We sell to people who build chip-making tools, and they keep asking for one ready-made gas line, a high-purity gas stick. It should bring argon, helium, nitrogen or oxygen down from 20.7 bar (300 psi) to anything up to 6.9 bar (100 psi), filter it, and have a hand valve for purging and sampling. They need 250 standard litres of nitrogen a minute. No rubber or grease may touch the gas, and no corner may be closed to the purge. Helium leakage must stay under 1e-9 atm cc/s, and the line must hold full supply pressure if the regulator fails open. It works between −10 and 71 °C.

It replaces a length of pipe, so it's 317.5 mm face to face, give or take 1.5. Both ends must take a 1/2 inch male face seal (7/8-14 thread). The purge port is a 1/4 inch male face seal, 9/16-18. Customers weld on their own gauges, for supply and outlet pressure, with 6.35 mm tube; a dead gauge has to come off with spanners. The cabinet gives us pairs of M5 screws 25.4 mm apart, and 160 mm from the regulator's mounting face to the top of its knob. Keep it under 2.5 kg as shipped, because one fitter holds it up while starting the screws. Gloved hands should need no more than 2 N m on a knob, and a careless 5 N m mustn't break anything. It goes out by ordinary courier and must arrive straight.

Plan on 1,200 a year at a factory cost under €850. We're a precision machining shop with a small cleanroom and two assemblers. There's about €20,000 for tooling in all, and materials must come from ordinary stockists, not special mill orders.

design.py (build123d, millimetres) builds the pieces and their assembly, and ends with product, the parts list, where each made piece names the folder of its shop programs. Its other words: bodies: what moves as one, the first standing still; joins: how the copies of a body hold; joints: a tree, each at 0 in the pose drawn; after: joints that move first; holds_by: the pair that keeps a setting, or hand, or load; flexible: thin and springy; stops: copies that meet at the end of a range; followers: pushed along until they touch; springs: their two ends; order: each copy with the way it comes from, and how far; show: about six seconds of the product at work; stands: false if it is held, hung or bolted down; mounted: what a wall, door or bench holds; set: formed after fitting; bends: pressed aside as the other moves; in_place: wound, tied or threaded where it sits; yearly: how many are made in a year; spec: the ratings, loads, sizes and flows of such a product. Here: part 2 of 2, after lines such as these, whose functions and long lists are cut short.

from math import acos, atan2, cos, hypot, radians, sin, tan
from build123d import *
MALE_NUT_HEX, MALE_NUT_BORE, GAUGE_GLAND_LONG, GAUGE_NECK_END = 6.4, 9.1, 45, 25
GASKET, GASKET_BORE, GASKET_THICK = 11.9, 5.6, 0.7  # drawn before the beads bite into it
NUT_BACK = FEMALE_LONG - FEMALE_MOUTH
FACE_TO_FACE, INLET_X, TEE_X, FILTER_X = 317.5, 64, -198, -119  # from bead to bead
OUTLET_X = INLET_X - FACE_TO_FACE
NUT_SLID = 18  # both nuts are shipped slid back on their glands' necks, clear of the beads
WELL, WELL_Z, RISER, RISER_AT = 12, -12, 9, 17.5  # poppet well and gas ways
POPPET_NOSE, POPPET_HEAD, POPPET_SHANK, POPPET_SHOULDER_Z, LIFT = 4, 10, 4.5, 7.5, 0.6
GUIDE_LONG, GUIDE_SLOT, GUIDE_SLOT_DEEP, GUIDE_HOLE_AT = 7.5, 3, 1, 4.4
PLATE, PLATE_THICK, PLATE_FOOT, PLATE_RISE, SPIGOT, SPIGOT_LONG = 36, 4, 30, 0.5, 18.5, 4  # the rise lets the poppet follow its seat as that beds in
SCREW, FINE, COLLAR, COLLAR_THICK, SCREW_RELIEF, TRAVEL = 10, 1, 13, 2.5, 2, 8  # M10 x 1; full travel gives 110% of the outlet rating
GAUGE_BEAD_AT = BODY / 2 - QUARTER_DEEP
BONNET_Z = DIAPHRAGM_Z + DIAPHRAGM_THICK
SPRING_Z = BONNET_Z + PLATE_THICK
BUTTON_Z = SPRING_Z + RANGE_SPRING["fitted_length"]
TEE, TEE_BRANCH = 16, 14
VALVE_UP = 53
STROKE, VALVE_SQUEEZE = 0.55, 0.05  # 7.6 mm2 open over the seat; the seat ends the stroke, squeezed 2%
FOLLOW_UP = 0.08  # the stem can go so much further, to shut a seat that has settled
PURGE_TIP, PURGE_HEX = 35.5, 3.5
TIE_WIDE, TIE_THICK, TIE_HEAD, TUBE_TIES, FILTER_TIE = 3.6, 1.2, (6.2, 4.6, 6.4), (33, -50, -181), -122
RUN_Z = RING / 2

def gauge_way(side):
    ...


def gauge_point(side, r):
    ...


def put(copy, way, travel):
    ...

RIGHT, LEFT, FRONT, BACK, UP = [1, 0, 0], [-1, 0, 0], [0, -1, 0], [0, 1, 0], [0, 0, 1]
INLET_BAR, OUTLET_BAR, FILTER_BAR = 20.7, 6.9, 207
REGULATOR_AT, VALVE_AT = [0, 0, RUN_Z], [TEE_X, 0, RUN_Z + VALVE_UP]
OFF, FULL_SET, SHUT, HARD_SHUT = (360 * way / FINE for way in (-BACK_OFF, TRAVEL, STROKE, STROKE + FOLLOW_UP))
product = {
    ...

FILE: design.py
    "joints": [
        {"name": "set", "type": "screw", "on": "stick", "moves": "regulator knob", "at": REGULATOR_AT, "axis": BACK, "pitch": FINE, "range": [OFF, FULL_SET]},
        {"name": "button", "type": "slide", "on": "stick", "moves": "spring button", "at": [0, -BUTTON_Z, RUN_Z], "axis": BACK, "range": [0, TRAVEL]},
        {"name": "sense", "type": "slide", "on": "stick", "moves": "plate", "at": [0, -BONNET_Z, RUN_Z], "axis": BACK, "range": [-PLATE_RISE, LIFT],
         "after": {"set": FULL_SET / 2}, "holds_by": "load"},  # the outlet's pressure against the range spring
        {"name": "lift", "type": "slide", "on": "stick", "moves": "poppet", "at": REGULATOR_AT, "axis": BACK, "range": [0, LIFT]},
        {"name": "valve", "type": "screw", "on": "stick", "moves": "valve knob", "at": VALVE_AT, "axis": BACK, "pitch": FINE, "range": [0, HARD_SHUT]},
        {"name": "dome", "type": "slide", "on": "stick", "moves": "valve button", "at": VALVE_AT, "axis": BACK, "range": [0, STROKE + FOLLOW_UP]},
        {"name": "inlet nut", "type": "turn-slide", "on": "stick", "moves": "inlet nut", "at": [INLET_X, 0, RUN_Z], "axis": LEFT,
         "range": [-NUT_SLID, INLET_X - NUT_SLID - NUT_BACK - TUBE_TIES[0] - TIE_HEAD[0] / 2], "holds_by": "hand"},
        {"name": "outlet nut", "type": "turn-slide", "on": "stick", "moves": "outlet nut", "at": [OUTLET_X, 0, RUN_Z], "axis": RIGHT,
         "range": [-NUT_SLID, TEE_X - TEE / 2 - OUTLET_X - NUT_SLID - NUT_BACK], "holds_by": "hand"},
    ],
    "stops": [
        {"joint": "set", "at": OFF, "between": ["Adjusting screw-1", "Bonnet-1"]},
        {"joint": "set", "at": FULL_SET, "between": ["Regulator insert-1", "Bonnet-1"]},
        {"joint": "sense", "at": -PLATE_RISE, "between": ["Backing plate-1", "Bonnet-1"]},
        {"joint": "lift", "at": LIFT, "between": ["Poppet-1", "Regulator body-1"]},
        {"joint": "valve", "at": 0, "between": ["Valve stem-1", "Valve bonnet-1"]},
        {"joint": "valve", "at": HARD_SHUT, "between": ["Valve insert-1", "Valve bonnet-1"]},
        {"joint": "dome", "at": STROKE + FOLLOW_UP, "between": ["Valve diaphragm-1", "Valve seat-1"]},
    ],
    "followers": [
        {"joint": "button", "between": ["Spring button-1", "Adjusting screw-1"], "toward": -1},
        {"joint": "lift", "between": ["Poppet-1", "Regulator diaphragm-1"], "toward": -1},
        {"joint": "dome", "between": ["Valve button-1", "Valve stem-1"], "toward": -1},
    ],
    "bends": [["Regulator diaphragm-1", "Regulator body-1"], ["Regulator diaphragm-1", "Bonnet-1"],
              ["Valve diaphragm-1", "Valve body-1"], ["Valve diaphragm-1", "Valve seat-1"]],
    "springs": [
        {"copy": "Range spring-1", "from": ["plate", [0, -SPRING_Z, RUN_Z]], "to": ["spring button", [0, -BUTTON_Z, RUN_Z]]},
        {"copy": "Poppet spring-1", "from": ["stick", [0, -WELL_Z - GUIDE_LONG, RUN_Z]], "to": ["poppet", [0, -POPPET_SHOULDER_Z, RUN_Z]]},
    ],
    "order": [
        {"put": ["Regulator body-1"]},
        {"group": "inlet", "steps": [{"put": ["End gland-1"]}, put("Female nut-1", LEFT, 50)]},
        put("@inlet", RIGHT, 20),
        put("Link tube-1", LEFT, 20),
        {"group": "filter", "steps": [{"put": ["Filter inlet cap-1"]}, put("Filter element-1", LEFT, 20), put("Filter shell-1", LEFT, 70), put("Filter outlet cap-1", LEFT, 20)]},
        put("@filter", LEFT, 20),
        put("Tee-1", LEFT, 20),
        {"group": "outlet", "steps": [{"put": ["End gland-2"]}, put("Female nut-2", RIGHT, 50)]},
        put("@outlet", LEFT, 30),
        put("Branch tube-1", UP, 20), put("Valve body-1", UP, 20), put("Purge end-1", UP, 20),
        *[put(name + "-1", FRONT, 50) for name in ("Poppet guide", "Poppet spring", "Poppet", "Regulator seat", "Seat retainer", "Regulator diaphragm",
                                                   "Backing plate", "Range spring", "Spring button")],
        {"group": "bonnet", "steps": [{"put": ["Bonnet-1"]}, put("Adjusting screw-1", BACK, 100)]},
        put("@bonnet", FRONT, 70), put("Clamp ring-1", FRONT, 110),  # greased; a fitted socket gives the ring 110 N m, with the body in a collet
        {"group": "regulator knob", "steps": [{"put": ["Regulator insert-1"]}, put("Regulator knob-1", FRONT, 50)]},  # moulded over it
        put("@regulator knob", FRONT, 60), put("Lock nut-1", FRONT, 20), put("Knob plug-1", FRONT, 20),
        *[put(copy, FRONT, 20) for copy in ("Valve seat-1", "Valve diaphragm-1")],
        {"group": "valve bonnet", "steps": [{"put": ["Valve bonnet-1"]}, put("Valve stem-1", BACK, 50), put("Valve button-1", BACK, 20)]},
        put("@valve bonnet", FRONT, 20), put("Valve nut-1", FRONT, 60),  # 30 N m; its thread and shoulder are greased, so the dry lip keeps the bonnet from turning
        {"group": "valve knob", "steps": [{"put": ["Valve insert-1"]}, put("Valve knob-1", FRONT, 30)]},  # moulded over it
        put("@valve knob", FRONT, 30), put("Lock nut-2", FRONT, 20), put("Knob plug-2", FRONT, 20),  # locked a twelfth of a turn short of the bonnet, with the valve shut at 1 N m
        *[put(f"{name}-{n}", gauge_way(side), 50) for n, side in ((1, 1), (2, -1)) for name in ("Gasket", "Gauge gland", "Male nut")],
        put("Cap-1", UP, 20), put("Splint-1", BACK, 20),
        {"put": ["Tube tie-1", "Tube tie-2", "Tube tie-3", "Filter tie-1"], "in_place": "tied"},
    ],
    "show": [
        {"move": {"inlet nut.slide": -NUT_SLID, "outlet nut.slide": -NUT_SLID, "inlet nut.turn": 360, "outlet nut.turn": 360}, "seconds": 1},
        {"move": {"valve": SHUT}, "seconds": 1.5},
        {"move": {"set": 0.6 * FULL_SET, "sense": LIFT}, "seconds": 3},
        {"move": {"sense": 0.2 * LIFT}, "seconds": 0.5},
    ],
    "stands": False,
    "mounted": ["Regulator body-1"],
    "spec": {
        "mates": [
            ["Female nut-1", "face seal 1/2 female", [INLET_X, 0, RUN_Z], RIGHT],
            ["Female nut-2", "face seal 1/2 female", [OUTLET_X, 0, RUN_Z], LEFT],
            ["Purge end-1", "face seal 1/4 male", [TEE_X, 0, RUN_Z + VALVE_UP + PURGE_TIP], UP],
            *[["Regulator body-1", "face seal 1/4 female", gauge_point(side, GAUGE_BEAD_AT), gauge_way(side)] for side in (1, -1)],
            *[[f"Gauge gland-{n}", "weld stub 1/4", gauge_point(side, GAUGE_BEAD_AT + GASKET_THICK + GAUGE_GLAND_LONG), gauge_way(side)] for n, side in ((1, 1), (2, -1))],
        ],
        "wetted": [name + "-1" for name in (
            "End gland", "Regulator body", "Poppet guide", "Poppet spring", "Poppet", "Regulator seat", "Seat retainer", "Regulator diaphragm", "Gasket", "Gauge gland",
            "Link tube", "Filter inlet cap", "Filter element", "Filter shell", "Filter outlet cap", "Tee", "Branch tube", "Valve body", "Valve seat", "Valve diaphragm",
            "Purge end")] + ["End gland-2", "Gasket-2", "Gauge gland-2"],
        "meets": ["Ar", "He", "N2", "O2"], "bar": INLET_BAR, "range_c": [-10, 71], "watts": 0, "grams": 2150, "size": [FACE_TO_FACE, None, None],
        "loads": [{"in": "Regulator body-1", "bar": INLET_BAR}, {"in": "Valve body-1", "bar": INLET_BAR}, {"in": "Filter shell-1", "bar": FILTER_BAR},
                  {"joint": "set", "newton_metres": 5}, {"joint": "valve", "newton_metres": 5}],
        "work": [{"drive": "set", "by": "hand", "out": "button", "travel": TRAVEL, "newtons": 1070},
                 {"drive": "valve", "by": "hand", "out": "dome", "travel": STROKE + FOLLOW_UP, "newtons": 700}],
        "flows": [  # with the gauges welded on and the red cap off
            {"of": "nitrogen", "bar": INLET_BAR, "in": [INLET_X - 2, 0, RUN_Z], "out": [OUTLET_X + 2, 0, RUN_Z], "open": {"sense": LIFT}, "shut": {"sense": 0}},
            {"of": "nitrogen", "bar": OUTLET_BAR, "in": [OUTLET_X + 2, 0, RUN_Z], "out": [TEE_X, 0, RUN_Z + VALVE_UP + PURGE_TIP - 2], "open": {"valve": 0}, "shut": {"valve": SHUT}},
        ],
    },
}
